**Product**
A small mains bench centrifuge with a digital speed and time setting, for quick spins of microtubes.

**Who needs it and why**
- Teaching and research labs that spin a few tubes many times a day and don't want to queue for the large machine.

**What it must take**
- Eight 1.5 or 2.0 ml tubes (body 10.8 mm, rim 13 mm, 40 mm long, up to 4 g full).
- 0.5 ml and 0.2 ml tubes, and two strips of eight 0.2 ml tubes at 9 mm pitch.
- Opposite tubes matched only by eye, to within 0.2 g. It must not walk.

**Performance**
- 3,000 to 10,000 rpm; at least 4,500 g at the tip of a 2 ml tube.

**Size and mass, without cord**
- Closed: at most 200 deep, 180 wide and 135 mm high.
- Under 1 kg.

**Safety and handling**
- Opening the lid cuts the drive before its front has risen 10 mm, even if the software fails.
- The lid opens with one finger, at 15 N or less, and stays up by itself.
- A 15 N pull doesn't open the shut lid. The opening control survives a 50 N push.
- Rotors come off without tools. They are washed in detergent or 70% ethanol, and sometimes autoclaved at 121 °C.

**Environment and supply**
- 5 to 40 °C; spills must not reach the electronics.
- 110 V, 60 Hz, grounded NEMA 5-15 outlet.

**Business**
- 10,000 a year; factory cost at most $40.
- We mould plastics and rubber and buy in electrical units. Assembly is by hand, and we have no press for cutting sheet.

**Design reasoning**

**What 10,000 rpm does to a 4 g tube**

At 10,000 rpm the rotor turns at 1,047 rad/s. A full 2 ml tube with its centre of mass 36 mm out pulls with 0.004 × 1,047² × 0.036 = 158 N. Eight such seats set the rotor's strength. A mismatch of 0.2 g gives a rotating force of 8 N, which is more than a machine of 0.6 kg weighs, so the mounting matters as much as the motor.

For 4,500 g the tube's tip must run at least 40.3 mm from the axis.

**Fixed tubes at 40 degrees**

Swing-out buckets would spin the samples flat against the tube's floor, but put the tips near 60 mm. That raises the load by about a quarter and adds eight moving pieces to mould and balance. I left them out to save cost.

With fixed tubes the tilt decides the radius. The holes stand on a circle of 21.6 mm radius, which leaves more than 3 mm between neighbouring rims. At 25 degrees the tip would lie at 21.6 + 40 sin 25 = 38.5 mm and give 4,300 g, too little. At 40 degrees it lies at 47.3 mm and gives about 5,300 g.

The rotor is moulded in PA6-GF30, with a dish 4.3 mm thick and a skirt that grows to about 5 mm at its hem. A saddle under the skirt supports each tube's side. The strips get their own rotor, a straight tray with two wings. Bare holes would leave thin-walled tubes without support below the tray and hold strips to about 6,000 rpm. So a socket with a 1.2 mm wall bears each tube's cone down to 12 mm below the tray's top. The sockets clear the bowl by 8 mm and add about 4 g. Smaller single tubes sit in polypropylene sleeves that hang in the eight large holes.

**Motor straight under the rotor**

A motor beside the bowl, with a belt, would save height. The height limit doesn't need that, and the belt needs a separate spindle with bearings. I put the motor on the axis.

A brushed 385-size motor runs at 13,000 rpm unloaded on 12 V. Whether the rotor's air drag leaves it 10,000 is still to be measured; if not, it needs a faster winding. A brushless motor would last longer, but it and its driver cost more. The brushes' life over many short runs a day needs an endurance test. The board reads the brushed motor's speed from its back-EMF, so there is no speed sensor.

A mains transformer of this power weighs about half a kilogram, half the whole allowance. I buy an open-frame 12 V, 24 W switching supply instead.

**A mount softer than the lowest speed**

Bolted to the housing, the motor would pass that 8 N straight to the feet. It hangs instead in a cone of 40 Shore A nitrile rubber, buttoned into a 52 mm hole in the bowl. Both critical speeds should lie below 3,000 rpm. I estimate 800 and 2,000 to 2,300 rpm, still to be tested.

A soft mount needs limits. Ribs in the base's well stand 1.3 to 1.5 mm from the mount's sleeve, while a 2 ml tube runs about 3 mm from the bowl. A post 2.5 mm under the motor stops it if someone leans on the rotor.

The cone also sheds spills. Flutes along the can let the rotor draw cooling air up from vents in the base.

**Rotor off without a tool**

A central nut is secure, but it is a loose piece and slow to undo. I use an acetal hub with a 12 mm square for torque, a 20 degree cone for centring, and two sprung tabs. Each barb bends its tab by about 0.75 mm, 10.3 mm above the root. The strain is 1.5 × 1.4 × 0.75 / 10.3² = 1.5%. Pinched against the post between the tabs, it reaches 1.5 × 1.4 × 1.6 / 13.5² = 1.8%. Spinning throws the tabs outward, which tightens the catch.

The hub is moulded round a brass bush bored 2.28 mm for the 2.3 mm shaft.

**A lid that resists 15 N and opens at 15 N**

A magnetic or friction catch that holds against 15 N also needs about 15 N to open. A positive latch separates the two. Its tooth has a square underside and overlaps the lid's tab by 1.5 mm, so lifting doesn't push it back. The button moves it 2.5 mm.

The latch spring gives 0.6 N/mm × 5.8 mm = 3.5 N at rest and 5.0 N at the stop. The button's face slopes like the panel, so a finger pushes partly downward. A tail under the latch stretches its guide to about 34 mm against jamming.

A torsion spring lifts the lid: 23 N mm per radian, wound 135 degrees, gives 54 N mm. The lid's weight needs 0.53 N × 64.5 mm = 34 N mm. At 100 degrees two horns rest against the hinge tower, with the weight past upright.

**Cutting the drive without software**

A lever switch would need an opening where spills collect. A magnet in the lid works a reed switch under 2 mm of closed plastic. The reed feeds the coil of a relay in series with the motor, so an open lid stops the drive whatever the controller does. When it drops out, the relay also shorts the motor as a brake.

**Keeping liquid from the board**

Separate key caps would leave four gaps. One unbroken polyester film covers keys, displays and lamp. The latch's slot can't be sealed, so the tail carries a gutter that leads drips past the board to drains in the base.

**Making 10,000 a year**

Moulds pay at this volume and suit the shop. Housing and base are flame-retardant ABS, because mains runs inside. The lid is clear polycarbonate, 2 mm thick. Housing walls are 2.4 mm, with draft and rounded inside corners. Slides form the side openings. The board's pilot holes stand at 48 degrees to the mould's pull and are drilled. Slides drawn along the tubes form the strip rotor's sockets.

Mount and foot ring are pressed in rubber, and the bush is turned. With no cutting press, the film is heat-formed and routed to outline. Rocker switch, fuse holder, strain relief, cord, supply, motor, displays and screws are bought.

**Order of assembly**

1. Spring and latch go in from the front; the tail is screwed on and the button snapped on.
2. Reed switch, tie mounts, control board and film follow.
3. The hub is pressed on the shaft, the motor goes into its mount, and the mount into the bowl.
4. Rocker, strain relief and fuse holder snap in, and the mains leads are fitted.
5. The base, with foot ring and supply, closes the housing on four screws.
6. The rotor snaps on, and the lid is pinned with its magnet and spring.

**Check against the brief**

- Tubes and strips: met for fit. The 11.1 mm holes take the 10.8 mm bodies and stop the 13 mm rims, and the strips' sockets stand 9 mm apart. At 10,000 rpm the last tube of a strip, about 0.4 g full, pulls with 0.0004 × 1,047² × 0.039 = 17 N, which its socket bears at 17 / (10.5 × 4.1) = 0.4 MPa. The sockets' own weight adds about 48 N to each wing, or 48 / (74 × 2.5) = 0.3 MPa in plain tension; the wing's bending and the pull of all eight tubes must still be worked out. The tubes' tips still hang free below the sockets, so strips are to be tested at 10,000 rpm before release; until then I advise 6,000 rpm or less for them.
- 4,500 g: met at 10,000 rpm, about 5,300 g. The speed range itself is to be tested.
- Rotor strength: to be tested. I estimate 22 to 29 MPa, under a third of yield. The thick sections must be cut open and checked for voids. Whether lid, latch and bowl hold the pieces of a burst rotor isn't shown and needs a burst test before release.
- Not walking with 0.2 g mismatch: to be tested.
- Size: met, about 178 × 162 × 118 mm over fuse holder and rocker, against 200 × 180 × 135. The open lid reaches about 50 mm behind the housing.
- Mass: estimated at 0.6 kg, to be weighed.
- Drive cut within 10 mm: to be tested; I expect about 7 mm.
- Opening force: to be tested. Pressed square to its face, the button needs 5.0 / 0.743 = 6.7 N without friction, and an estimated 13 N with a dry guide.
- Lid stays up: met. At 100 degrees the spring is still wound 35 degrees and gives 23 × 0.61 = 14 N mm toward open, and the weight helps it.
- 15 N pull: to be tested. The bar under the tab's window sees 24 N mm / 1.08 mm³ = 22 MPa.
- 50 N push: to be tested. The tail's post bears on the slot's end with 50 / (5.4 × 3.1) = 3 MPa, but the push reaches it through one 2.2 mm screw.
- Tool-free rotors: met, as finger and thumb pinch both tabs free. Washing and autoclaving: to be tested.
- Spills and the 5 to 40 °C range: to be tested, with the motor's temperature.
- Supply: met by the 100–240 V unit and the grounded plug.
- Cost: not costed. The brushed motor, bought supply, snap fits and single film serve it, but parts, moulding and assembly must be priced against the $40 before release.

The main weak spot is that nothing locks the lid while the rotor runs. Opening it cuts and brakes the drive, but the rotor still turns for a few seconds under an open lid. I wanted to avoid a solenoid lock, but a finger can reach the rotor in that time, so before release the latch needs one that holds it from the start of a run until the rotor has stopped, even through a power cut. It must also stand the 50 N push on the button, and its place, cost and mass have to be worked out. The model still lacks this lock. Shutting the lid takes an estimated 6 N at the end, and more if the latch runs dry.

design.py (build123d, millimetres) builds the pieces and their assembly, and ends with product, the parts list, where each made piece names the folder of its shop programs. Its other words: bodies: what moves as one, the first standing still; joins: how the copies of a body hold; joints: a tree, each at 0 in the pose drawn; after: joints that move first; holds_by: the pair that keeps a setting, or hand, or load; stops: copies that meet at the end of a range; followers: pushed along until they touch; springs: their two ends; order: each copy with the way it comes from, and how far; show: about six seconds of the product at work; comes_out: pulls right out; beside: lies by the product; pushed: stays until it is moved on; limbs: a latch, tab or flap that bends as part of its piece; yearly: how many are made in a year; spec: the ratings, loads, sizes and flows of such a product; aside: pushed off its place meanwhile; harnesses: wires and cables with their ends, holds and runs, cut to length. Part 1 of 2:

FILE: design.py
"""Digital mini centrifuge, 10,000 rpm. The rotor's axis is z; the panel faces -y."""
import math
from functools import cache

from build123d import *


UP = (Align.CENTER, Align.CENTER, Align.MIN)
DOWN = (Align.CENTER, Align.CENTER, Align.MAX)

# Housing
WALL, LEAN, DRAFT = 2.4, 2, 0.6
CORNER_R, ROOT_R = WALL / 2, WALL / 4  # inside corners between walls, and at the roots of ribs and posts
PLAN = [102, 96.5, 84.5, 77.5, 76, 76, 76]  # the skirt's radii, every 30 degrees from front to back
SKIRT_Z, STEP = 6, 4.3
LEDGE, LEDGE_R = [(-106, 12.5), (-36, 46), (80, 28)], 90  # y, z: the arch of the skirt's top
RIM_R, RIM_Z = 68.5, 69  # the shoulder on which the lid shuts
HAUNCH = [(RIM_R, 66.7), (106, 36)]  # r, z: the slope from the shoulder to the wall
RING_R, RING_TOP_R, RING_Z = 64.8, 62.4, 75
BOWL_R, BOWL_FLOOR_R, BOWL_Z, BOWL_HOLE = 52.7, 50.5, 60, 52
BROW = [(-66, 60), (-63.5, 76)]  # y, z: the flat above the panel
TOWER_W, BACK_Y, DECK_Z, RING_FLAT_Y = 82, 71, 68, 56.8
ROCKER_AT, ROCKER_CUT, ROCKER_L, ROCKER_PITCH, PAD_W, PAD_TOP = (78.4, -6.7, 22), (19.4, 13), 20, 7, 24.5, 31
BACK = Plane((0, BACK_Y, SKIRT_Z), (-1, 0, 0), Vector(0, 1, 0).rotate(Axis.X, LEAN))
CORD_AT, FUSE_AT = BACK * Pos(0, 28), BACK * Pos(-21, 16)
CORD_HOLE, CORD_FLATS, CORD_D, FUSE_HOLE, FUSE_FLATS, FUSE_L, FUSE_TAB_X = 11.1, 10, 5.7, 12.2, 11.2, 31, 3.5

# Panel: x across, y up the slope, from midway between the upper keys
PANEL_TILT = 48
PANEL = Location((0, -74.2, 50.8), (PANEL_TILT, 0, 0))
FILM, EMBOSS, KEY_D = 0.254, 0.9, 9.5
OVERLAY = [(10.5, 9.4), (37, 9.4), (45.5, -2.5), (0, -31)]
OVERLAY_NOTCH = 5
KEYS = [(x, y) for x in (-28, 28) for y in (0, -12.4)]
DIGIT_W, DISPLAY_H, DISPLAY_T = 7.5, 14, 7  # 0.36 inch LED digits
DISPLAYS = {2: (-12.6, -11.5), 3: (9.1, -11.5)}
LAMP, LAMP_D = (-15.5, -23.6), 3
PANEL_WINDOWS = [(at, (digits * DIGIT_W + 0.6, DISPLAY_H + 0.6)) for digits, at in DISPLAYS.items()] + [(at, (KEY_D, KEY_D)) for at in KEYS] + [(LAMP, (3.6, 3.6))]
BOARD_DEPTH, BOARD_T = 7.5, 1.6
BOARD = [(9, 9), (16, 16), (40, 16), (40, -17), (19, -31)]
BOARD_SCREWS = [(-36, -6.2), (36, -6.2), (0, -27.5)]
BOARD_AT = PANEL * Pos(0, 0, -BOARD_DEPTH - BOARD_T)
TACT_H, TACT_TRAVEL, TACT_STEM, TACT_CAP = 8, 0.25, 5.3, (8.8, 2)

# Lid and hinge
LID_WALL = 2
DOME = [(RIM_R, 0), (63, 11.5), (52.5, 25.5), (38.3, 38.3), (20, 46.5), (0, 49)]  # r, height
HINGE_Y, HINGE_Z, KNUCKLE_R, PIN_D, PIN_L, PIN_CHAMFER = 64.5, 73, 4, 2, 80, 0.2
PIN_SLIP, PIN_TIGHT = 2.1, 1.95  # its bores in the tower
KNUCKLE = (5, 29)  # the lid's knuckles lie between these x
LID_FLAT_Y, LID_OPEN, GUSSET_X, GUSSET_T, HEEL, LID_BORE = 60.2, 100, 16, 3.5, 5.5, 2.2
COIL_WIRE, COIL_R, COIL_PITCH, COIL_TURNS, COIL_LEGS, COIL_SPLAY, COIL_WOUND = 0.8, 2.8, 0.85, 9, (6.5, 7.4), 15, 135
COIL_SWEEP, COIL_AT, ARBOR_D = 360 * COIL_TURNS + 180 - COIL_SPLAY, Location(Plane((KNUCKLE[0] + 0.65, HINGE_Y, HINGE_Z), (0, 0, 1), (1, 0, 0))), 4.4
TAB_Y, TAB_W, TAB_DROP, CATCH_Z, WINDOW = -67.8, (29, 20), 5.8, 65, (12.8, 3.6)
MAGNET_AT = Vector(65, 0, RIM_Z).rotate(Axis.Z, -45)
MAGNET_D, MAGNET_L, MAGNET_IN, BOSS_D, BOSS_H = 4, 8, 0.3, 7, 10.5
REED_D, REED_L, REED_GAP = 4, 15, 5.2  # so deep that it stays open while the lid lies on the latch's tooth

# Latch: y from the face of its plate, z from its underside
LATCH_AT, LATCH_W, LATCH_T, LATCH_H, STROKE = Vector(0, -65.3, 60.7), 16.6, 2, 9, 2.5
SLIDE_PLAY, STEM, TOOTH, TOOTH_W = 0.2, 12, 2, 11
LUG_W, LUG_L, LUG_H, LUG_Y, SILL_X, SILL_Y = 5.4, 6.8, 4.5, 5.2, 5, -68.4
TRACK_Z, TAIL_W, TAIL_L, TAIL_H, TAIL_T, TAIL_SEAT = 57.4, 11, 29, 3.6, 1.2, -5.2  # the tail runs under the bowl
POCKET = (LATCH_W + 3 * SLIDE_PLAY, LATCH_AT.Z - SLIDE_PLAY, RING_Z - WALL)  # width, floor, ceiling
SPRING_D, SPRING_WIRE, SPRING_L, SPRING_FREE, SPRING_COILS, SPRING_Z = 4, 0.4, 8.8, 14.6, 8, 6.9
SPRING_AT = LATCH_AT + (0, LATCH_T, SPRING_Z)
BUTTON_W, BUTTON_L, BUTTON_GAP = 22.5, 14, 6
SNAP_Y, SNAP_W, SNAP_L, SNAP_H, STRAP_T = 2, 5, 2.6, 0.6, 1.2  # the barb that keeps the button on
BUTTON = [(0, -2.7), (-3.2, 6.5)]  # y, z: its lower edge and the top of its face

# Drive
MOUNT_R, MOUNT_TOP_R, MOUNT_H, MOUNT_STEP_R, MOUNT_MOUTH_R = 30, 20, 10, 14, 11.5
MOUNT_WALL, MOUNT_INSIDE_R, FLUTE_R, SLEEVE_R, RIBS, RIB_W, RIB_GRIP, HOOK_H = 1.7, 24, 15.1, 16.7, 8, 3, 0.5, 3.2
MOTOR_Z, MOTOR_D, MOTOR_L, MOTOR_BOSS, MOTOR_TAB_X, MOTOR_TAB_L, SHAFT_D, SHAFT_L = 67.1, 27.7, 37.8, 2.5, 9, 5, 2.3, 12  # 385 size
HUB_Z, HUB_W, HUB_FOOT, HUB_H = 72.5, 12, 0.5, 19.5
CONE_R, CONE_ANGLE, SOCKET_H = 8.4, 20, 7.5  # the seat that centres a rotor and leads it on
BUSH_D, BUSH_L, BUSH_FLANGE_D, BUSH_FLANGE_T, BUSH_BORE, BUSH_DRILL = 4.2, 16.5, 10, 2, 2.28, 2  # bored as a pinion for this shaft
BUSH_DEPTH = MOTOR_Z + SHAFT_L - (HUB_Z - HUB_FOOT - BUSH_FLANGE_T) - 0.1  # the shaft's chamfer stops on the end of the reamed bore
ROTOR_LIFT, ROCKER_THROW = 22, 20
SEAT_H, SLOT_Z, SLOT_W, TAB_T, BARB, POST_H, PINCH = 12.5, 2.5, 1.35, 1.4, 0.8, 16, 7
SQUARE_PLAY, BARB_SLOPE, BARB_PRELOAD = 0.1, 30, 0.2  # a seated rotor keeps the tabs bent, so the barbs wedge it onto the cone

# Rotors and adapters: z from the foot of the rotor's sleeve
PLACES, TUBE_HOLE, TUBE_R, TUBE_TILT, LEAD_IN = 8, 11.1, 21.6, 40, 0.5  # hole for 1.5 and 2 ml tubes, whose floors lie at r 47.5
ROTOR_R, ROTOR_TOP_R, ROTOR_H, ROTOR_BEAD, ROTOR_HEM, ROTOR_FLOOR_R, DISH_TILT = 42, 31.7, 29, 3.4, 15, 10.8, 45
DISH_T, HEM_T, APEX_R, CRADLE_W = 4.3, 5.8, 2, 5
ROTOR_FOOT, STRIP_FOOT = 2.6, 1.4  # the wall at the foot of each sleeve, where it is gated
TUBE_AT = Location((TUBE_R, 0, SEAT_H + TUBE_R - ROTOR_FLOOR_R), (0, -TUBE_TILT, 0))
STRIP_L, STRIP_FLOOR, STRIP_WING, STRIP_TILT, STRIP_T = 74, 24, 11.5, 40, 2.5
STRIP_PITCH, STRIP_HOLE, STRIP_WALL = 9, 6.2, 1.2  # strips of eight 0.2 ml tubes, and the wall of their sockets
WING = Location((0, STRIP_FLOOR / 2, SEAT_H), (STRIP_TILT, 0, 0)) * Pos(0, STRIP_WING / 2 + 0.5)
ADAPTER_D, ADAPTER_L, COLLAR_D, COLLAR_H = 10.9, 25, 13.6, 3.5
BORE_05, MOUTH_02, CONE_02, DEPTH_02 = 8.1, 6.1, 17, 12  # for 0.5 and 0.2 ml tubes

# Base
BASE_TOP, COLUMN_Z = SKIRT_Z + WALL, 47
COLUMNS = [(-18, -41), (18, -41), (-33, 30), (33, 30)]
WELL_Z, WELL_T, WELL_SLOT, SWAY, SAG = 59.5, 1.4, 6, 1.2, 2.5  # the well round the motor, and how far the drive can move in it
SUPPLY_AT, SUPPLY, SUPPLY_HOLES = Location((-45, -14, 16.4), (0, 0, -90)), (70, 40, 22), (63, 33)
HEADER_X, HEADER_H, EARTH_TAB = 30.5, 4.8, (-23, 16, 9.5)
SUPPLY_POSTS = [(SUPPLY_AT * p).position for p in GridLocations(*SUPPLY_HOLES, 2, 2)]
TIES = [Vector(x, 34, BOWL_Z - WALL) for x in (-19, 19)]  # under the bowl, for the mains wires
FOOT_RING, FOOT_Y, FOOT_W, FOOT_RECESS, NUB_D, NUB_H = (67.5, 77.5), -15.5, 9, 0.5, 8, 4
NUBS = [a + half for half in (0, 180) for a in [11.25 * k for k in range(-4, 5)] + [58.5 + 9 * k for k in range(8)]]

# Rocker switch: z from the face of its pad
PIVOT_Z, FULCRUM_Z, CASE_FLOOR, TERMINAL_W = 1, -9.3, -11, 4.8
SEESAW_L, SEESAW_T, SEESAW_TILT, EAR_H = 13, 0.5, 12, 3.8  # the contact blade
BARREL_R, BARREL_L, PLUNGER_D, PLUNGER_L, NOSE_R = 2, 8, 2.4, 6.2, 0.6  # the plunger's length is to the centre of its nose
CLICK_WIRE, CLICK_L, CLICK_FREE, CLICK_RATE, CLICK_FORCE = 0.35, 4.5, 6.2, 2.5, 3  # the plunger's spring, and the rated push on the rocker's end
ROCKER_OFF = Location((0, 0, PIVOT_Z), (0, -ROCKER_THROW / 2, 0))
SEESAW_OFF, SEESAW_ON = (Location((0, 0, FULCRUM_Z), (0, tilt, 0)) for tilt in (SEESAW_TILT, -SEESAW_TILT))
NOSE_AT = Plane(SEESAW_OFF).offset(SEESAW_T + NOSE_R).intersect(Axis(ROCKER_OFF))
PLUNGER_Z = PLUNGER_L - (NOSE_AT - ROCKER_OFF.position).length

# Cord plug, NEMA 5-15P: the cord leaves along y
PLUG_AT, PLUG_L, BLADE_Z = Pos(106, -22), 44, 8

PILOT_22, PILOT_29, PILOT_DEPTH = 1.75, 2.3, 5.6  # for screws that form their thread


def tan(degrees):
    return math.tan(math.radians(degrees))


def drafted(part, axis, z):
    """The part with draft on the faces that look along axis, at full size at height z."""
    solid = part.solid()
    return solid.draft(solid.faces().filter_by(axis), Plane.XY.offset(z), DRAFT)


def xyz(place, *point):
    return [round(v, 3) for v in (place * Pos(*point)).position]


def way(place, *direction):
    return [round(v, 3) for v in (place * Pos(*direction)).position - place.position]


def mirrored(half):
    return half + [(-x, y) for x, y in reversed(half) if x]


def egg(z, inset):
    """The housing's outline at height z."""
    inset += (z - SKIRT_Z) * tan(LEAN)
    radii = PLAN[::-1] + PLAN[1:-1]
    return Face(Wire(Edge.make_spline([Vector(0, r - inset, z).rotate(Axis.Z, 30 * k) for k, r in enumerate(radii)], periodic=True)))


@cache
def footprint(inset):
    """Skirt, hinge tower and switch pad, seen from above."""
    with BuildSketch() as outline:
        add(Pos(0, 0, -SKIRT_Z) * egg(SKIRT_Z, inset))
        Rectangle(TOWER_W - 2 * inset, 90, align=(Align.CENTER, Align.MIN))
        with Locations((0, ROCKER_AT[1])):
            Rectangle(ROCKER_AT[0] - inset, PAD_W - 2 * inset, align=(Align.MIN, Align.CENTER))
        split(bisect_by=Plane.XZ.offset(inset - BACK_Y), keep=Keep.TOP)
    return outline.sketch


@cache
def form(t):
    """The housing as a solid body, t inside its skin."""
    low = SKIRT_Z - t
    with BuildPart() as skirt:
        loft([egg(low, t), egg(50, t)])
        with BuildSketch(Plane.YZ) as arch:
            Polygon(*[(y, z - t) for y, z in LEDGE], (LEDGE[-1][0], 0), (LEDGE[0][0], 0), align=None)
            fillet(arch.vertices().sort_by(Axis.Y)[-1], LEDGE_R - t)
        extrude(amount=90, both=True, mode=Mode.INTERSECT)
        fillet([e for e in skirt.edges() if e.geom_type == GeomType.BSPLINE and e.bounding_box().min.Z > low + 1], CORNER_R if t else 2)
    with BuildPart() as upper:
        loft([egg(low, STEP + t), egg(80, STEP + t)])
        with BuildSketch(Plane.YZ) as crown:
            inward = 0.85 * t
            Polygon((0, BOWL_Z - t), (0, 0), (HAUNCH[1][0] - t, 0), *[(r - t, z - t / 2) for r, z in HAUNCH[::-1]], (RIM_R - t - 0.1, RIM_Z - t), (RING_R - inward, RIM_Z - t),
                    (RING_TOP_R - inward, RING_Z - t), (BOWL_R + inward, RING_Z - t), (BOWL_FLOOR_R + inward, BOWL_Z - t), align=None)
            fillet(crown.vertices().sort_by_distance((BOWL_FLOOR_R, BOWL_Z))[0], 6 + t)
            for corner, outside, inside in (((RING_TOP_R, RING_Z), 2, CORNER_R), ((BOWL_R, RING_Z), 0.6, CORNER_R), ((RIM_R, RIM_Z), 0.8, 1)):
                fillet(crown.vertices().sort_by_distance(corner)[0], inside if t else outside)
        revolve(mode=Mode.INTERSECT)
        with BuildSketch(Plane.YZ):  # the panel, and the flat above it
            panel, brow = Plane(PANEL).offset(-t), [(y + t, z) for y, z in BROW]
            foot = panel.from_local_coords((0, -50))
            knee = panel.intersect(Axis((0, *brow[0]), (0, brow[1][0] - brow[0][0], brow[1][1] - brow[0][1])))
            Polygon((foot.Y, foot.Z), (knee.Y, knee.Z), brow[1], (foot.Y, brow[1][1]), align=None)
        extrude(amount=70, both=True, mode=Mode.SUBTRACT)
        if t:
            fillet([e for e in upper.faces().filter_by(GeomType.BSPLINE).edges() if e.bounding_box().min.Z > low + 1], CORNER_R)
        else:
            fillet(upper.faces().filter_by(Plane(PANEL))[0].edges().sort_by(Axis.Z)[0], 1)
    with BuildPart() as tower:
        with BuildSketch(Plane.XY.offset(low)):
            Rectangle(TOWER_W - 2 * t, 90, align=(Align.CENTER, Align.MIN))
        extrude(amount=DECK_Z - t - low, taper=DRAFT)
        if t:
            fillet(tower.edges().group_by(Axis.Z)[-1], CORNER_R)
        Cylinder(RING_TOP_R - 3, 200, mode=Mode.SUBTRACT)
    with BuildPart() as body:
        add([skirt.part, upper.part, tower.part])
        with BuildSketch(Plane.XY.offset(low)):  # the flat pad for the rocker switch
            with Locations((ROCKER_AT[0] - t + (ROCKER_AT[2] - low) * tan(DRAFT), ROCKER_AT[1])):
                Rectangle(15, PAD_W + 0.6 - 1.6 * t, align=(Align.MAX, Align.CENTER))
        extrude(amount=PAD_TOP - t * 0.7 - low, taper=DRAFT)
        split(bisect_by=BACK.offset(-t), keep=Keep.BOTTOM)
        with BuildSketch(Plane.YZ):  # the ring is flat where the lid swings
            y, z = RING_FLAT_Y - t * 0.6, DECK_Z - t
            Polygon((y + 0.2, z), (80, z), (80, 80), (y, 80), align=None)
        extrude(amount=50, both=True, mode=Mode.SUBTRACT)
        if t:
            fillet(body.faces().filter_by(BACK)[0].edges().sort_by(Axis.Z)[1:], CORNER_R)
        else:  # where the tower's sides meet skirt and wall
            sides = body.faces().filter_by(lambda f: abs(abs(f.center().X) - TOWER_W / 2) < 1)
            fillet(sides.edges().filter_by(GeomType.BSPLINE).filter_by(lambda e: e.bounding_box().size.Z > 20), CORNER_R)
    return body.part


@cache
def overlay_outline():
    notch, top, side, foot = OVERLAY
    with BuildSketch() as outline:
        with BuildLine():
            Polyline((-side[0], side[1]), (-top[0], top[1]), (-notch[0], notch[1]), (-notch[0], OVERLAY_NOTCH), (notch[0], OVERLAY_NOTCH), notch, top, side)
            ThreePointArc(side, foot, (-side[0], side[1]))
        make_face()
        fillet(outline.vertices(), 1.5)
    return outline.sketch


def side_holes():
    """The holes for rocker, cord, fuse and hinge pin, each with the side to which it opens."""
    with BuildPart() as rocker:
        with Locations(Vector(ROCKER_AT) - (WALL + 1, 0, 0)):
            Box(60, *ROCKER_CUT, align=(Align.MIN, Align.CENTER, Align.CENTER))
    holes = [(rocker.part, "+X")]
    for at, d, flats in ((CORD_AT, CORD_HOLE, CORD_FLATS), (FUSE_AT, FUSE_HOLE, FUSE_FLATS)):
        with BuildPart() as hole:
            with BuildSketch(Plane(at.position - (0, WALL + 1, 0), (-1, 0, 0), (0, 1, 0))):
                Circle(d / 2)
                Rectangle(20, flats, mode=Mode.INTERSECT)
            extrude(amount=60)
        holes.append((hole.part, "+Y"))
    for d, x, side, pull in ((PIN_SLIP, KNUCKLE[0] + 1, -1, "-X"), (PIN_TIGHT, KNUCKLE[1] - 1, 1, "+X")):
        holes.append((Solid.make_cylinder(d / 2, 100, Plane((x, HINGE_Y, HINGE_Z), z_dir=(side, 0, 0))), pull))
    return holes


@cache
def housing_moulding():
    pocket_w, floor, ceiling = POCKET
    with BuildPart() as room:
        add(form(WALL))
        with BuildSketch(Plane.XY.offset(TRACK_Z)):  # floor and cheeks of the latch's pocket, and the track for its tail
            with Locations((0, -MOUNT_R - 1)):
                Rectangle(pocket_w + 3, 37, align=(Align.CENTER, Align.MAX))
        extrude(amount=17, taper=-DRAFT, mode=Mode.SUBTRACT)
        with Locations(MAGNET_AT - (0, 0, WALL + 0.5)):  # behind the notch
            Cone(BOSS_D / 2 + 2.2, BOSS_D / 2 + 2.4, 9, align=UP, mode=Mode.SUBTRACT)
        with Locations(MAGNET_AT):  # socket of the reed switch
            Cone(3.4, 3.6, REED_GAP + REED_L - 4, align=DOWN, mode=Mode.SUBTRACT)
        with Locations(*[(x, y, COLUMN_Z) for x, y in COLUMNS]):
            Cone(3, 3.2, BOWL_Z - COLUMN_Z, align=UP, mode=Mode.SUBTRACT)
        for x, y in BOARD_SCREWS:  # pads for the board, which hang plumb from the panel
            with BuildPart(mode=Mode.SUBTRACT):
                with BuildSketch(Plane.XY.offset(xyz(BOARD_AT, x, y)[2] - 5)):
                    with Locations(tuple(xyz(PANEL, x, y + 2.2, -BOARD_DEPTH)[:2])):
                        Rectangle(4.4, 8, align=(Align.CENTER, Align.MAX))
                extrude(amount=20, taper=-DRAFT)
                split(bisect_by=Plane(PANEL).offset(-BOARD_DEPTH))
                split(bisect_by=Plane(PANEL * Pos(x, y - 2.4) * Rot(-90, 0, 0)))
    with BuildPart() as pocket:
        with Locations((0, -57, floor)):
            Box(pocket_w, 24, RING_Z - floor, align=UP)
        add(form(WALL), mode=Mode.INTERSECT)
        with Locations((0, LATCH_AT.Y, floor)):
            Box(pocket_w, 14, ceiling - floor, align=UP)
        with Locations(Location(SPRING_AT + (0, SPRING_L, 0), (90, 0, 0))):  # seat and peg of the spring
            Cylinder(SPRING_D / 2 + 0.4, 3, align=DOWN, mode=Mode.SUBTRACT)
            Cone(1.45, 1.2, 2, align=UP, mode=Mode.SUBTRACT)
        with BuildSketch(Plane.XY.offset(floor)):  # the slot whose ends stop the latch
            with Locations((0, LATCH_AT.Y + LUG_Y + STROKE / 2)):
                Rectangle(LUG_W + 2 * SLIDE_PLAY, LUG_L + STROKE)
        extrude(amount=TRACK_Z - floor - 0.1)
    with BuildPart() as housing:
        add(form(0))
        with BuildSketch(Plane.YZ, mode=Mode.PRIVATE) as knuckle:
            rear = BACK_Y - (DECK_Z - SKIRT_Z) * tan(LEAN)
            top = HINGE_Z + KNUCKLE_R
            Polygon((HINGE_Y - KNUCKLE_R, DECK_Z), (rear, DECK_Z), (rear - (top - DECK_Z) * tan(LEAN), top), (HINGE_Y - KNUCKLE_R + 0.2, top), align=None)
            fillet(knuckle.vertices().group_by(Axis.Y)[-1], 3.3)
        side = TOWER_W / 2 - (DECK_Z - SKIRT_Z) * tan(DRAFT)
        knuckles = [(-side, -KNUCKLE[1]), (-KNUCKLE[0], KNUCKLE[0]), (KNUCKLE[1], side)]
        for x0, x1 in knuckles:
            lug = extrude(Pos(x0) * knuckle.sketch, x1 - x0, (1, 0, 0), mode=Mode.PRIVATE)
            add(drafted(lug, Axis.X, DECK_Z))
        add(room.part, mode=Mode.SUBTRACT)
        for x0, x1 in knuckles:  # cored from below
            with BuildSketch(Plane.XY.offset(DECK_Z - 2 * WALL)):
                with Locations(((x0 + x1) / 2, HINGE_Y - 0.3)):
                    Rectangle(x1 - x0 - 5, 3.4)
            extrude(amount=9 + WALL, taper=1, mode=Mode.SUBTRACT)
        add(pocket.part, mode=Mode.SUBTRACT)
        with BuildSketch(Plane.XY.offset(floor)):  # two sills bear the latch's stem
            with Locations((-SILL_X, SILL_Y), (SILL_X, SILL_Y)):
                Rectangle(1.5, 3, align=(Align.CENTER, Align.MIN))
        extrude(amount=-3.6, taper=-DRAFT)
        extrude(Pos(0, 0, SKIRT_Z) * footprint(WALL / 2), WALL, (0, 0, 1), mode=Mode.SUBTRACT)  # rebate for the base
        with Locations((0, 0, BOWL_Z + 1)):
            Cylinder(BOWL_HOLE / 2, WALL + 2, align=DOWN, mode=Mode.SUBTRACT)
        with Locations(MAGNET_AT):
            Cone(BOSS_D / 2 + 0.6, BOSS_D / 2 + 0.8, 8, align=UP, mode=Mode.SUBTRACT)  # notch for the lid's boss
        with Locations(MAGNET_AT - (0, 0, REED_GAP)):
            Cone(REED_D / 2 + 0.24, REED_D / 2 + 0.1, REED_L, align=DOWN, mode=Mode.SUBTRACT)
            Cone(REED_D / 2 - 0.5, REED_D / 2 - 0.6, REED_GAP - 2, align=UP, mode=Mode.SUBTRACT)
        with Locations(*[(x, y, COLUMN_Z) for x, y in COLUMNS]):
            Cylinder(PILOT_29 / 2, BOWL_Z - WALL - COLUMN_Z, align=UP, mode=Mode.SUBTRACT)
        add([room for room, _ in side_holes()], mode=Mode.SUBTRACT)
        extrude(PANEL * offset(overlay_outline(), 0.2, mode=Mode.PRIVATE), -FILM, mode=Mode.SUBTRACT)
        with BuildSketch(Plane(PANEL)):
            for at, size in PANEL_WINDOWS:
                with Locations(at):
                    if at in KEYS:
                        Circle(KEY_D / 2)
                    else:
                        Rectangle(*size)
        extrude(amount=-WALL - 1, mode=Mode.SUBTRACT)
    return housing.part


@cache
def make_housing():
    with BuildPart() as housing:
        add(housing_moulding())
        with Locations(*[PANEL * Pos(*p, -BOARD_DEPTH) for p in BOARD_SCREWS]):
            Cylinder(PILOT_22 / 2, PILOT_DEPTH, align=UP, mode=Mode.SUBTRACT)
    return housing.part


@cache
def dome(t):
    """The lid as a solid body, t inside its skin, with its flats at the catch and at the hinge."""
    with BuildPart() as body:
        with BuildSketch(Plane.YZ):
            with BuildLine():
                crown = Spline(*DOME, tangents=[(-0.38, 1), (-1, 0)], mode=Mode.PRIVATE)
                points = [crown @ (k / 8) + (crown % (k / 8)).rotate(Axis.Z, 90) * t for k in range(9)]
                skin = Spline(*points, tangents=[crown % 0, crown % 1])
                Polyline(skin @ 1, (0, (skin @ 0).Y), skin @ 0)
            make_face()
        revolve()
        split(bisect_by=Plane((0, TAB_Y + t, 0), z_dir=(0, 1, -tan(1))))
        split(bisect_by=Plane((0, LID_FLAT_Y - t, 0), z_dir=(0, -1, -tan(1))))
    return body.part


def heel():
    """y, z of the horn on each gusset, which lies against the tower's back when the lid is open."""
    opened = [Vector(BACK_Y - (z - SKIRT_Z) * tan(LEAN) + off, z) for off, z in ((0, DECK_Z + 0.2), (0, DECK_Z - HEEL), (3, DECK_Z - HEEL))]
    return [Vector(HINGE_Y, HINGE_Z - RIM_Z) + (p - Vector(HINGE_Y, HINGE_Z)).rotate(Axis.Z, LID_OPEN) for p in opened]


def coil():
    """The centre line of the lid's spring: upper leg, coils, lower leg."""
    turns = Helix(COIL_PITCH, COIL_PITCH * COIL_SWEEP / 360, COIL_R, lefthand=True, mode=Mode.PRIVATE)
    upper, lower = Vector(0, COIL_LEGS[0]), Vector(0, COIL_LEGS[1]).rotate(Axis.Z, COIL_SPLAY)
    return Wire([Edge.make_line(turns @ 0 + upper, turns @ 0), *turns.edges(), Edge.make_line(turns @ 1, turns @ 1 + lower)])


COIL_TIPS = [Vector(xyz(COIL_AT, *coil() @ end)) for end in (0, 1)]


@cache
def make_lid_spring():
    with BuildPart() as spring:
        with BuildSketch(Plane(coil() @ 0, z_dir=coil() % 0)):
            Circle(COIL_WIRE / 2)
        sweep(path=coil())
    return spring.part


@cache
def make_lid():
    hinge, boss = Vector(HINGE_Y, HINGE_Z - RIM_Z), MAGNET_AT - (0, 0, RIM_Z)
    with BuildPart() as lid:
        add(dome(0))
        add(dome(LID_WALL), mode=Mode.SUBTRACT)
        with BuildSketch(Plane.XZ.offset(-TAB_Y)) as tab:
            Polygon(*mirrored([(TAB_W[1] / 2, -TAB_DROP), (TAB_W[0] / 2, 0)]), align=None)
            fillet(tab.vertices().group_by(Axis.Y)[0], 2)
        extrude(amount=-LID_WALL)
        with Locations((0, TAB_Y, CATCH_Z - RIM_Z)):
            Box(WINDOW[0], 6, WINDOW[1], align=UP, mode=Mode.SUBTRACT)
        with Locations(boss):
            Cone(BOSS_D / 2, BOSS_D / 2 - 0.15, BOSS_H, align=UP)
        with Locations(boss + (0, 0, BOSS_H)):
            Sphere(BOSS_D / 2 - 0.15, arc_size1=0, align=UP)
        with Locations(boss):
            Cone(MAGNET_D / 2 + 0.2, MAGNET_D / 2 + 0.1, MAGNET_L + MAGNET_IN, align=UP, mode=Mode.SUBTRACT)
            Cylinder(MAGNET_D / 2 - 0.5, BOSS_H, align=UP, mode=Mode.SUBTRACT)
        with BuildSketch(Plane.YZ.offset(KNUCKLE[0] + 0.3)):
            with Locations(hinge):
                Circle(KNUCKLE_R - 0.4)
                Rectangle(HINGE_Y - LID_FLAT_Y + 1, 2 * KNUCKLE_R - 0.8, align=(Align.MAX, Align.CENTER))
        barrel = extrude(amount=KNUCKLE[1] - KNUCKLE[0] - 0.6)
        with BuildSketch(Plane.YZ.offset(GUSSET_X)) as horn:
            Polygon(*[(p.X, p.Y) for p in (hinge + Vector(KNUCKLE_R - 0.4, 0), *heel())], (LID_FLAT_Y - 1.5, 13.9), (LID_FLAT_Y - 1.5, hinge.Y), align=None)
            fillet(horn.vertices().sort_by_distance(heel()[0])[0], 0.3)
        gusset = extrude(amount=GUSSET_T / 2, both=True)
        mirror([barrel, gusset], Plane.YZ)
        with BuildSketch(Plane.YZ):  # an arbor for the spring
            with Locations((LID_FLAT_Y, 0)):
                Rectangle(10, 10, align=Align.MIN)
            with Locations(hinge):
                Circle(ARBOR_D / 2, mode=Mode.SUBTRACT)
        extrude(amount=GUSSET_X - GUSSET_T / 2, mode=Mode.SUBTRACT)
        for x, top in ((COIL_TIPS[0].X + 0.1, hinge.Y + COIL_R + COIL_WIRE / 2), (COIL_TIPS[1].X - 0.1, 1)):  # notches for its legs
            with BuildSketch():
                with Locations((x, LID_FLAT_Y - LID_WALL / 2)):
                    Rectangle(2 * COIL_WIRE, 2 * LID_WALL)
            extrude(amount=top, taper=DRAFT, mode=Mode.SUBTRACT)
        with Locations(Location((0, hinge.X, hinge.Y), (0, 90, 0))):
            Cylinder(LID_BORE / 2, 2 * KNUCKLE[1], mode=Mode.SUBTRACT)
    return lid.part


@cache
def make_latch():
    tooth_z, top = CATCH_Z + 0.3 - LATCH_AT.Z, POCKET[2] - 0.4 - LATCH_AT.Z
    with BuildPart() as latch:
        with BuildSketch(Plane.YZ):
            Polygon((0, 0), (LATCH_T, 0), (LATCH_T, top), (1, top), (1, LATCH_H), (0, LATCH_H - 0.8), align=None)
        extrude(amount=LATCH_W / 2, both=True)
        for y, length in ((0, STEM), (LATCH_T, LATCH_T - LUG_Y - LUG_L / 2)):  # stem and heel
            with BuildSketch(Plane.XZ.offset(-y)):
                Rectangle(LATCH_W, LATCH_T, align=(Align.CENTER, Align.MIN))
            extrude(amount=length, taper=DRAFT)
        with BuildSketch(Plane.YZ):
            Polygon((0, tooth_z), (0, tooth_z + 3.2), (-TOOTH, tooth_z + 0.5), (-TOOTH, tooth_z), align=None)
        extrude(amount=TOOTH_W / 2, both=True)
        with BuildSketch(Plane.YZ):
            catch = -BUTTON_GAP - SNAP_Y - 0.2
            Polygon((catch, 0.2), (catch, 0.1 - SNAP_H), (catch - 0.4, 0.1 - SNAP_H), (catch + 0.4 - SNAP_L, 0.2), align=None)
        extrude(amount=SNAP_W / 2, both=True)
        with BuildSketch(Plane.XZ.offset(-LATCH_T)):
            with Locations((0, LATCH_T / 2)):
                Rectangle(LUG_W - 0.8, LUG_H - LATCH_T / 2, align=(Align.CENTER, Align.MIN))
        extrude(amount=LATCH_T - LUG_Y - LUG_L / 2, taper=DRAFT)
        with Locations((0, LUG_Y)):
            Cylinder(PILOT_22 / 2, 2 * LUG_H, mode=Mode.SUBTRACT)
        with Locations(Location((0, LATCH_T, SPRING_Z), (-90, 0, 0))):
            Cone(1.45, 1.2, 2, align=UP)
    return latch.part


@cache
def make_latch_tail():
    """Screwed under the latch, it keeps it from cocking, and its gutter leads drips past the board."""
    top, front = TRACK_Z - SLIDE_PLAY - LATCH_AT.Z, LUG_Y - LUG_L / 2 - 0.2
    with BuildPart() as tail:
        with Locations((0, front, top)):
            Box(TAIL_W, TAIL_L, TAIL_H, align=(Align.CENTER, Align.MIN, Align.MAX))
        for z, side in ((TAIL_SEAT + TAIL_T, Align.MIN), (TAIL_SEAT, Align.MAX)):
            with Locations((0, front + TAIL_T, z)):
                Box(TAIL_W - 3, TAIL_L, TAIL_H, align=(Align.CENTER, Align.MIN, side), mode=Mode.SUBTRACT)
        with BuildSketch():
            with Locations((0, LUG_Y)):
                Rectangle(LUG_W, LUG_L)
        extrude(amount=TAIL_SEAT + TAIL_T, taper=-DRAFT)
        with Locations((0, LUG_Y)):
            Cylinder(1.2, -2 * TAIL_SEAT, mode=Mode.SUBTRACT)
    return tail.part


@cache
def make_button():
    with BuildPart() as button:
        with BuildSketch(Plane.XZ):
            with Locations((0, (BUTTON[0][1] + BUTTON[1][1]) / 2)):
                RectangleRounded(BUTTON_W, BUTTON[1][1] - BUTTON[0][1], 3)
        extrude(amount=BUTTON_L, taper=1.5)
        split(bisect_by=Plane((0, *BUTTON[1]), z_dir=-Plane(PANEL).z_dir))  # its face lies parallel to the panel
        fillet(button.faces().filter_by(Plane(PANEL))[0].edges(), 1.2)
        with BuildSketch(Plane.XZ):  # a tight seat on the latch's stem
            tight = 2 * BUTTON_GAP * tan(DRAFT) + 0.08
            with Locations((0, LATCH_T / 2)):
                Rectangle(LATCH_W - tight, LATCH_T - tight)
        extrude(amount=STEM - BUTTON_GAP, taper=DRAFT, mode=Mode.SUBTRACT)
        with Locations((0, -SNAP_Y, 0.5)):  # a window from below leaves a strap that springs over the barb
            Box(LATCH_W - 0.8, SNAP_L, 5, align=(Align.CENTER, Align.MAX, Align.MAX), mode=Mode.SUBTRACT)
        with Locations((0, 0, 0.1 - STRAP_T)):
            Box(LATCH_W - 0.8, 2 * SNAP_Y, 5, align=DOWN, mode=Mode.SUBTRACT)
    return button.part


@cache
def make_overlay():
    """One unbroken film, which seals the panel; digits and lamp shine through it."""
    with BuildPart() as overlay:
        extrude(overlay_outline(), FILM)
        with Locations(*[(x, y, FILM) for x, y in KEYS]):
            Cone(KEY_D / 2 + EMBOSS, KEY_D / 2, EMBOSS, align=UP)
        with Locations(*KEYS):
            Cone(KEY_D / 2 + EMBOSS, KEY_D / 2, EMBOSS, align=UP, mode=Mode.SUBTRACT)
    return overlay.part


@cache
def make_mount():
    """The motor hangs on ribs. The rotor draws air from the base's vents up the flutes between them, along the bare can, and blows it out under the lid's rim."""
    top, roof, can = MOTOR_Z - BOWL_Z, MOUNT_H - MOUNT_WALL, MOTOR_D / 2 - RIB_GRIP
    end, groove, lip = top - MOTOR_L, BOWL_HOLE / 2, 0.6 - WALL
    with BuildPart() as mount:
        with BuildSketch(Plane.XZ) as section:
            Polygon((MOUNT_MOUTH_R, roof), (FLUTE_R, roof), (FLUTE_R, end - HOOK_H), (SLEEVE_R - 0.2, end - HOOK_H), (SLEEVE_R, roof), (MOUNT_TOP_R - 0.3, roof),
                    (MOUNT_INSIDE_R, 3.8), (MOUNT_INSIDE_R, -WALL - 1.3), (groove - 0.8, -WALL - 2.5), (groove, -WALL - 2.5), (groove + 2, -WALL - 0.6), (groove + 2, lip),
                    (groove + 0.3, lip), (groove + 0.3, 0), (MOUNT_R, 0), (MOUNT_R, 2), (MOUNT_R - 1.5, 2), (MOUNT_TOP_R, MOUNT_H),
                    (MOUNT_STEP_R, MOUNT_H), (MOUNT_STEP_R, MOUNT_H - 0.4), (MOUNT_MOUTH_R, MOUNT_H - 0.4), align=None)
            for corner in ((MOUNT_R, 2), (MOUNT_TOP_R, MOUNT_H)):
                fillet(section.vertices().sort_by_distance(corner)[0], 1.2)
        revolve()
        with BuildSketch(Plane.XZ, mode=Mode.PRIVATE) as rib:
            Polygon((MOUNT_MOUTH_R + 0.2, roof), (MOUNT_MOUTH_R + 0.2, top), (can, top), (can, end), (can - 1.6, end), (can - 1.6, end - 0.6),
                    (FLUTE_R - 0.6, end - HOOK_H), (FLUTE_R + 0.5, end - HOOK_H), (FLUTE_R + 0.5, roof), align=None)
        rib = extrude(rib.sketch, RIB_W / 2, both=True, mode=Mode.PRIVATE)
        with PolarLocations(0, RIBS):
            add(rib)
    return mount.part


@cache
def make_bush():
    r, drill = BUSH_BORE / 2, BUSH_DRILL / 2
    with BuildPart() as bush:
        with BuildSketch(Plane.XZ):
            Polygon((r + 0.2, 0), (BUSH_FLANGE_D / 2, 0), (BUSH_FLANGE_D / 2, BUSH_FLANGE_T), (BUSH_D / 2, BUSH_FLANGE_T), (BUSH_D / 2, BUSH_L), (0, BUSH_L),
                    (0, BUSH_DEPTH + 1.2), (drill, BUSH_DEPTH + 0.6), (drill, BUSH_DEPTH), (r, BUSH_DEPTH), (r, 0.2), align=None)
        revolve()
    return bush.part


def seat(play, height, cone_top):
    """The square that drives a rotor, on the cone that centres it."""
    with BuildPart() as body:
        with BuildSketch():
            RectangleRounded(HUB_W + play, HUB_W + play, 0.8)
        extrude(amount=height, taper=DRAFT)
        with Locations((0, 0, -HUB_FOOT)):
            Cone(CONE_R + HUB_FOOT * tan(CONE_ANGLE), CONE_R - cone_top * tan(CONE_ANGLE), HUB_FOOT + cone_top, align=UP)
    return body.part


TAB_FACE = HUB_W / 2 - SEAT_H * tan(DRAFT)
BARB_Z = [SEAT_H + (x - SQUARE_PLAY / 2 - BARB_PRELOAD) * tan(BARB_SLOPE) for x in (0, BARB)]  # its root and its tip


@cache
def make_hub():
    half, (root_z, tip_z) = HUB_W / 2, BARB_Z
    with BuildPart() as hub:
        add(seat(0, root_z, SLOT_Z))
        with BuildSketch(Plane.YZ):  # the post's top leads a rotor on
            Polygon(*mirrored([(half - root_z * tan(DRAFT), root_z), (half - 0.8, POST_H - 1.2), (half - 2.5, POST_H)]), align=None)
        extrude(amount=half - TAB_T, both=True)
        with BuildSketch(Plane.XZ, mode=Mode.PRIVATE) as head:  # the tabs' heads, with their barbs
            Polygon((half - TAB_T, root_z), (TAB_FACE, root_z), (TAB_FACE + BARB, tip_z), (TAB_FACE + BARB, tip_z + 0.4), (TAB_FACE + 0.25, tip_z + 1.6),
                    (TAB_FACE - 0.3, HUB_H), (half - TAB_T, HUB_H), align=None)
        with BuildSketch(Plane.YZ, mode=Mode.PRIVATE) as outline:
            with Locations((0, root_z)):
                Trapezoid(HUB_W - 1.8, HUB_H - root_z, 90 - DRAFT, align=(Align.CENTER, Align.MIN))
            fillet(outline.vertices().group_by(Axis.Y)[-1], 2)
        head = extrude(head.sketch, half, both=True, mode=Mode.PRIVATE) & extrude(outline.sketch, HUB_W, mode=Mode.PRIVATE)
        with PolarLocations(0, 2):
            add(head)
        with BuildSketch(Plane.XZ):  # the slots that free the tabs; the post between them is their stop
            root, opening = half - TAB_T, (POST_H - SLOT_Z) * tan(DRAFT)
            Polygon((0, POST_H), (root - SLOT_W - opening, POST_H), (root - SLOT_W, SLOT_Z), (root, SLOT_Z), (root + opening, POST_H), (root + opening + 0.06, HUB_H), (0, HUB_H), align=None)
            mirror(about=Plane.YZ)
        extrude(amount=HUB_W, both=True, mode=Mode.SUBTRACT)
        with Locations((0, 0, -HUB_FOOT)):
            Cylinder(BUSH_D / 2, BUSH_L - BUSH_FLANGE_T, align=UP, mode=Mode.SUBTRACT)
    return hub.part


def rotor_sleeve(foot):
    return Cone(CONE_R + foot, CONE_R + foot + 0.2, SEAT_H - 1, align=UP, mode=Mode.PRIVATE)


@cache
def make_tube_rotor():
    dish_r, under = ROTOR_FLOOR_R + ROTOR_H - SEAT_H, SEAT_H - DISH_T
    knee, roof = ROTOR_FLOOR_R + DISH_T * tan(DISH_TILT / 2), ROTOR_H - DISH_T
    apex, hem, crease = (knee + roof - under, roof), (ROTOR_R - 0.1, ROTOR_HEM + 1.6), (ROTOR_TOP_R + 0.7, ROTOR_H - ROTOR_BEAD)
    with BuildPart() as cradle:  # a saddle under the skirt bears each tube's side
        with BuildSketch(Plane.XY.offset(ROTOR_HEM)):
            with Locations((TUBE_R + 4.5, 0)):
                Rectangle(20, CRADLE_W, align=(Align.MIN, Align.CENTER))
        extrude(amount=roof - ROTOR_HEM, taper=-DRAFT)
        with Locations((0, 0, ROTOR_HEM)):
            Cone(ROTOR_R - 1.5, apex[0] + 1.5, roof - ROTOR_HEM, align=UP, mode=Mode.INTERSECT)
    with BuildPart() as rotor:
        with BuildSketch(Plane.XZ) as section:
            Polygon((0, SEAT_H), (0, under), (knee, under), apex, (ROTOR_R - HEM_T, ROTOR_HEM), (ROTOR_R, ROTOR_HEM), hem, crease,
                    (ROTOR_TOP_R, ROTOR_H), (dish_r, ROTOR_H), (ROTOR_FLOOR_R, SEAT_H), align=None)
            fillet(section.vertices().group_by(Axis.Y)[-1], 2.5)
            for corner, radius in ((hem, 2), (crease, 0.8), ((ROTOR_FLOOR_R, SEAT_H), 1.5), (apex, APEX_R)):
                fillet(section.vertices().sort_by_distance(corner)[0], radius)
        revolve()
        add(rotor_sleeve(ROTOR_FOOT))
        fillet(rotor.edges(Select.NEW), 0.8)
        add(seat(SQUARE_PLAY, SEAT_H, SOCKET_H), mode=Mode.SUBTRACT)
        with PolarLocations(0, PLACES):
            add(cradle.part)
            with Locations(TUBE_AT * Pos(0, 0, 2)):
                Cylinder(TUBE_HOLE / 2, ROTOR_H, align=DOWN, mode=Mode.SUBTRACT)
        dish = max(rotor.faces().filter_by(lambda f: len(f.inner_wires()) >= PLACES - 1), key=lambda f: f.bounding_box().min.Z)
        chamfer(dish.edges().filter_by(GeomType.BSPLINE), LEAD_IN)
    return rotor.part

@cache
def make_strip_rotor():
    with BuildPart() as rotor:
        with BuildSketch(Plane.YZ) as section:
            knee = Vector(STRIP_FLOOR / 2, SEAT_H)
            tip = knee + Vector(STRIP_WING, 0).rotate(Axis.Z, STRIP_TILT)
            half = [knee, tip, tip + Vector(0, -STRIP_T).rotate(Axis.Z, STRIP_TILT), knee + Vector(STRIP_T * tan(STRIP_TILT / 2), -STRIP_T)]
            Polygon(*mirrored([(p.X, p.Y) for p in half[::-1]]), align=None)
            fillet(section.vertices().group_by(Axis.Y)[1], 1)
        extrude(amount=STRIP_L / 2, both=True)
        add(rotor_sleeve(STRIP_FOOT))
        fillet(rotor.edges(Select.NEW), 0.8)
        add(seat(SQUARE_PLAY, SEAT_H, SOCKET_H), mode=Mode.SUBTRACT)
        length, taper = DEPTH_02 - 1, tan(CONE_02 / 2)
        foot = MOUTH_02 / 2 - DEPTH_02 * taper
        with Locations(WING * Pos(0, 0, -DEPTH_02), Rot(0, 0, 180) * WING * Pos(0, 0, -DEPTH_02)):  # a socket bears each tube's cone, as the small adapter does
            with GridLocations(STRIP_PITCH, 0, PLACES, 1):
                for wall, mode in ((STRIP_WALL, Mode.ADD), (0, Mode.SUBTRACT)):
                    Cone(foot + wall, foot + length * taper + wall, length, align=UP, mode=mode)
        with Locations(WING, Rot(0, 0, 180) * WING):
            with GridLocations(STRIP_PITCH, 0, PLACES, 1):
                CounterSinkHole(STRIP_HOLE / 2, STRIP_HOLE / 2 + LEAD_IN, STRIP_T - 1, 90)
    return rotor.part


def adapter(bore):
    """A sleeve that hangs in the tube rotor by its collar; bore is its inside, from the top down."""
    neck = ADAPTER_L - COLLAR_H
    with BuildPart() as sleeve:
        with BuildSketch(Plane.XZ):
            Polygon(*bore, (ADAPTER_D / 2 - 0.2, 0), (ADAPTER_D / 2, neck), (COLLAR_D / 2, neck), (COLLAR_D / 2 - 0.05, ADAPTER_L - 1.3), (COLLAR_D / 2 - 1.2, ADAPTER_L), align=None)
        revolve()
    return sleeve.part


@cache
def make_large_adapter():
    r = BORE_05 / 2
    return adapter([(r + 0.6, ADAPTER_L), (r + 0.12, ADAPTER_L - 0.5), (r, ADAPTER_L / 2), (r + 0.12, 0)])


@cache
def make_small_adapter():
    r, tip = MOUTH_02 / 2, ADAPTER_L - DEPTH_02  # cone and hollow foot
    waist = r - DEPTH_02 * tan(CONE_02 / 2)
    return adapter([(r + 0.45, ADAPTER_L), (r - 0.07, ADAPTER_L - 0.5), (waist, tip), (3.8, tip - 1), (4, 0)])


def foot_band(width):
    with BuildSketch() as band:
        with Locations((0, FOOT_Y)):
            Ellipse(*[r + width / 2 for r in FOOT_RING])
            Ellipse(*[r - width / 2 for r in FOOT_RING], mode=Mode.SUBTRACT)
    return band.sketch


def motor_well():
    """It walls the motor off from the mains, its rim locks the mount in the bowl, and its ribs stop the drive's sway before a tube can touch."""
    high, rim, snub = WELL_Z - SKIRT_Z, MOUNT_INSIDE_R - 0.3, SLEEVE_R + SWAY
    lean = high * tan(DRAFT)
    with BuildPart() as well:
        with BuildSketch():
            with PolarLocations(snub - 0.3, RIBS, 180 / RIBS):
                Rectangle(rim - snub, 2.2, align=(Align.MIN, Align.CENTER))
        extrude(amount=high - 1, taper=DRAFT)
        with Locations((0, 0, high)):
            Cone(snub - 1, rim - WELL_T, 5, align=DOWN, mode=Mode.SUBTRACT)
        with BuildSketch(Plane.XZ) as section:
            Polygon((rim - WELL_T - lean, 0), (rim + lean, 0), (rim, high), (rim - WELL_T, high), align=None)
            Rectangle(rim + WALL, WALL, align=Align.MIN)
            fillet(section.vertices().group_by(Axis.Y)[1].sort_by(Axis.X)[1:3], CORNER_R)
        revolve()
        fillet(well.edges(Select.NEW).filter_by_position(Axis.Z, WALL / 2, high - 2), ROOT_R)
        with BuildSketch(Plane.XY.offset(WALL + 5)):  # the motor's lead leaves toward the board
            with Locations((0, -rim)):
                Rectangle(WELL_SLOT, 8)
        extrude(amount=high, taper=-DRAFT, mode=Mode.SUBTRACT)
    return well.part


@cache
def make_base():
    with BuildPart() as base:
        extrude(footprint(WALL / 2 + 0.25), WALL, (0, 0, 1))
        extrude(foot_band(FOOT_W + 0.6), FOOT_RECESS, mode=Mode.SUBTRACT)
        high = COLUMN_Z - SKIRT_Z
        with Locations(*COLUMNS):
            Cone(5.6, 4.9, high, align=UP)
            fillet(base.edges(Select.NEW), 1)
            Cone(3.9, 3.2, high - 2, align=UP, mode=Mode.SUBTRACT)
            fillet(base.edges(Select.LAST).group_by(Axis.Z)[-1], 0.3)  # clear of the screw's head
            Cylinder(1.6, high, align=UP, mode=Mode.SUBTRACT)
        with Locations(*[p - (0, 0, SKIRT_Z) for p in SUPPLY_POSTS]):
            Cone(3.1, 2.9, SUPPLY_AT.position.Z - BASE_TOP + 1, align=DOWN)
            fillet(base.edges(Select.NEW), ROOT_R)
            Cylinder(PILOT_29 / 2, 8.6, align=DOWN, mode=Mode.SUBTRACT)
        add(motor_well())
        Cone(2.1, 1.8, MOTOR_Z - MOTOR_L - MOTOR_BOSS - SAG - SKIRT_Z, align=UP)  # stops the motor when a hand leans on the rotor
        fillet(base.edges(Select.NEW), ROOT_R)
        with BuildSketch():  # vents under the motor, and drains under the latch's gutter
            with GridLocations(20, 4, 2, 5):
                SlotOverall(11, 2)
            with Locations((0, COLUMNS[0][1])):
                with GridLocations(4, 0, 5, 1):
                    SlotOverall(24, 2, rotation=90)
        extrude(amount=WALL + CORNER_R, mode=Mode.SUBTRACT)
    return base.part


@cache
def make_foot_ring():
    with BuildPart() as ring:
        extrude(Pos(0, 0, NUB_H) * foot_band(FOOT_W), SKIRT_Z + FOOT_RECESS - NUB_H)
        with Locations(*[(FOOT_RING[0] * math.sin(a), FOOT_Y - FOOT_RING[1] * math.cos(a)) for a in map(math.radians, NUBS)]):
            Cone(NUB_D / 2 - 0.3, NUB_D / 2, NUB_H, align=UP)
        fillet(ring.edges().group_by(Axis.Z)[0], 0.6)
    return ring.part


@cache
def make_control_board():
    with BuildPart() as board:
        with BuildSketch():
            Polygon(*mirrored(BOARD[::-1]), align=None)
            with Locations(*BOARD_SCREWS):
                Circle(1.2, mode=Mode.SUBTRACT)
        extrude(amount=BOARD_T)
    return board.part


def coil_spring(d, wire, length):
    with BuildPart() as spring:
        Cylinder(d / 2, length, align=UP)
        Cylinder(d / 2 - wire, length, align=UP, mode=Mode.SUBTRACT)
    return spring.part


@cache
def make_latch_spring():
    return coil_spring(SPRING_D, SPRING_WIRE, SPRING_L)


@cache
def make_hinge_pin():
    with BuildPart() as pin:
        Cylinder(PIN_D / 2, PIN_L, align=UP)  # knurled in the right knuckle, and drifted out from the left
        chamfer(pin.edges().filter_by(GeomType.CIRCLE), PIN_CHAMFER)
    return pin.part


# Bought parts

@cache
def make_screw(d, length):
    with BuildPart() as screw:
        with BuildSketch(Plane.XZ):
            Polygon((0, -length), (0.1 * d, -length), (d / 2, 0.8 * d - length), (d / 2, 0), (0.95 * d, 0), (0.95 * d, 0.48 * d), (0.62 * d, 0.83 * d), (0, 0.83 * d), align=None)
        revolve()
        with Locations((0, 0, 0.83 * d)):
            with PolarLocations(0, 2, angular_range=180):
                Box(d, 0.22 * d, d, mode=Mode.SUBTRACT)
    return screw.part


@cache
def make_rod(d, length):
    """Magnet, reed switch or shaft."""
    with BuildPart() as rod:
        Cylinder(d / 2, length, align=UP)
        chamfer(rod.edges().filter_by(GeomType.CIRCLE), 0.2)
    return rod.part


def make_motor():
    with BuildPart() as motor:
        Cylinder(MOTOR_D / 2, MOTOR_L - 5.5, align=DOWN)
        fillet(motor.edges().group_by(Axis.Z)[-1], 0.9)
        Cylinder(MOTOR_D / 2 - 0.5, MOTOR_L, align=DOWN)
        Cylinder(5, 2, align=UP)
        Cylinder(SHAFT_D / 2 + 0.02, 6, mode=Mode.SUBTRACT)
        with GridLocations(16, 0, 2, 1):
            Cylinder(1.25, 3, align=DOWN, mode=Mode.SUBTRACT)
        with Locations((0, 0, -MOTOR_L)):
            Cylinder(5, MOTOR_BOSS, align=DOWN)
            with GridLocations(2 * MOTOR_TAB_X, 0, 2, 1):
                Box(0.4, 2.8, MOTOR_TAB_L, align=DOWN)
    return motor.part


def make_supply():
    length, width, high = SUPPLY
    with BuildPart() as supply:
        Box(length, width, BOARD_T, align=UP)
        with GridLocations(*SUPPLY_HOLES, 2, 2):
            Cylinder(1.6, 5, mode=Mode.SUBTRACT)
        with Locations((7, 1.5)):  # transformer
            Box(19, 22, high, align=UP)
        with Locations((-11, 8)):  # capacitors and choke
            Cylinder(6, high - 1, align=UP)
        with Locations((22, 7), (22, -7)):
            Cylinder(3.8, 16, align=UP)
        with Locations((-19, -8)):
            Box(9, 10, 16, align=UP)
        for x, pins in ((-HEADER_X, 3), (HEADER_X, 2)):  # JST VH headers for mains and output
            with Locations((x, 0)):
                Box(8.5, pins * 3.96, HEADER_H, align=UP)
        with Locations(EARTH_TAB):
            Box(4.8, 0.8, EARTH_TAB[2], align=DOWN)
    return supply.part


@cache
def make_display(digits):
    with BuildPart() as display:
        Box(digits * DIGIT_W, DISPLAY_H, DISPLAY_T, align=UP)
        with BuildSketch(Plane.XY.offset(DISPLAY_T)):
            with GridLocations(DIGIT_W, 0, digits, 1):
                with GridLocations(0, 4.2, 1, 3):
                    Rectangle(3.2, 0.8)
                with GridLocations(4.3, 4.2, 2, 2):
                    Rectangle(0.8, 3.4)
                with Locations((3.2, -4.4)):
                    Circle(0.4)
        extrude(amount=-0.2, mode=Mode.SUBTRACT)
    return display.part


def make_lamp():
    with BuildPart() as lamp:
        Cylinder(1.9, 3.2, align=UP)  # flange and spacer
        Cylinder(LAMP_D / 2, BOARD_DEPTH - 0.4, align=UP)
        fillet(lamp.edges().group_by(Axis.Z)[-1], 1.4)
    return lamp.part


@cache
def make_key_switch():
    with BuildPart() as body:
        Box(6, 6, 3.5, align=UP)
        with Locations((0, 0, 3.5)):
            Cylinder(1.8, 2.6, mode=Mode.SUBTRACT)
    return body.part


@cache
def make_key_plunger():
    with BuildPart() as plunger:
        Cylinder(1.75, TACT_STEM, align=DOWN)
        Cylinder(TACT_CAP[0] / 2, TACT_CAP[1], align=DOWN)
        fillet(plunger.edges().group_by(Axis.Z)[-1], 0.5)
    return plunger.part


def make_rocker_switch():
    with BuildPart() as housing:
        Box(21, 15, 2, align=UP)
        chamfer(housing.edges().group_by(Axis.Z)[-1], 0.5)
        Box(18.9, 12.7, 12.5, align=DOWN)
        with BuildSketch(Plane.XZ):  # snap wedges
            Polygon(*mirrored([(9.4, -8), (10.15, -2.9), (9.4, -1.8)]), align=None)
        extrude(amount=2.9, both=True)
        with Locations((0, 0, CASE_FLOOR)):
            Box(16.9, 11.3, ROCKER_L, align=UP, mode=Mode.SUBTRACT)
        with Locations(Location((0, 0, PIVOT_Z), (90, 0, 0))):
            Cylinder(0.65, 12.2, mode=Mode.SUBTRACT)
        with Locations((0, 0, -ROCKER_L), (ROCKER_PITCH, 0, -ROCKER_L)):
            Box(0.8, TERMINAL_W, 8, align=UP)
        with BuildSketch(Plane.XZ):  # the middle terminal ends in a knife edge, with two prongs that keep the blade on it
            Polygon(*mirrored([(0.4, CASE_FLOOR), (0.4, FULCRUM_Z - 0.4), (0, FULCRUM_Z)]), align=None)
        extrude(amount=TERMINAL_W / 2, both=True)
        with Locations((0, 0, CASE_FLOOR)):
            with GridLocations(0, TERMINAL_W - 0.8, 1, 2):
                Box(0.8, 0.8, 3, align=UP)
        for place, z, side in ((SEESAW_ON, SEESAW_T, UP), (SEESAW_OFF, 0, DOWN)):  # the outer terminal's contact, and the blade's rest
            with Locations(place * Pos(ROCKER_PITCH + 0.5, 0, z)):
                Box(3.4, TERMINAL_W, 0.8, align=side)
    return housing.part


def make_rocker():
    with BuildPart() as rocker:
        with BuildSketch(Plane.XZ):
            Circle(8.3)
            Polygon(*mirrored([(8.3, -2), (8.3, 3.6), (0, 2.1)]), align=None, mode=Mode.INTERSECT)
        extrude(amount=5.5, both=True)
        Cylinder(0.6, 12.1, rotation=(90, 0, 0))
        Cylinder(BARREL_R, BARREL_L, align=DOWN)
        with Locations((0, 0, PLUNGER_Z + CLICK_L)):
            Cylinder(PLUNGER_D / 2 + 0.05, 2 * BARREL_L, align=DOWN, mode=Mode.SUBTRACT)
    return ROCKER_OFF * rocker.part


def make_rocker_plunger():
    """Its greased nose climbs the contact blade, and tips it once past the knife edge."""
    r, point = PLUNGER_D / 2, PLUNGER_L + NOSE_R * math.sqrt(2)
    with BuildPart() as plunger:
        with BuildSketch(Plane.XZ) as section:
            Polygon(*mirrored([(r, 0), (r, r - point), (0, -point)]), align=None)
            fillet(section.vertices().sort_by(Axis.Y)[0], NOSE_R)
            split(bisect_by=Plane.YZ)
        revolve()
    return plunger.part


def make_rocker_spring():
    return coil_spring(PLUNGER_D, CLICK_WIRE, CLICK_L)
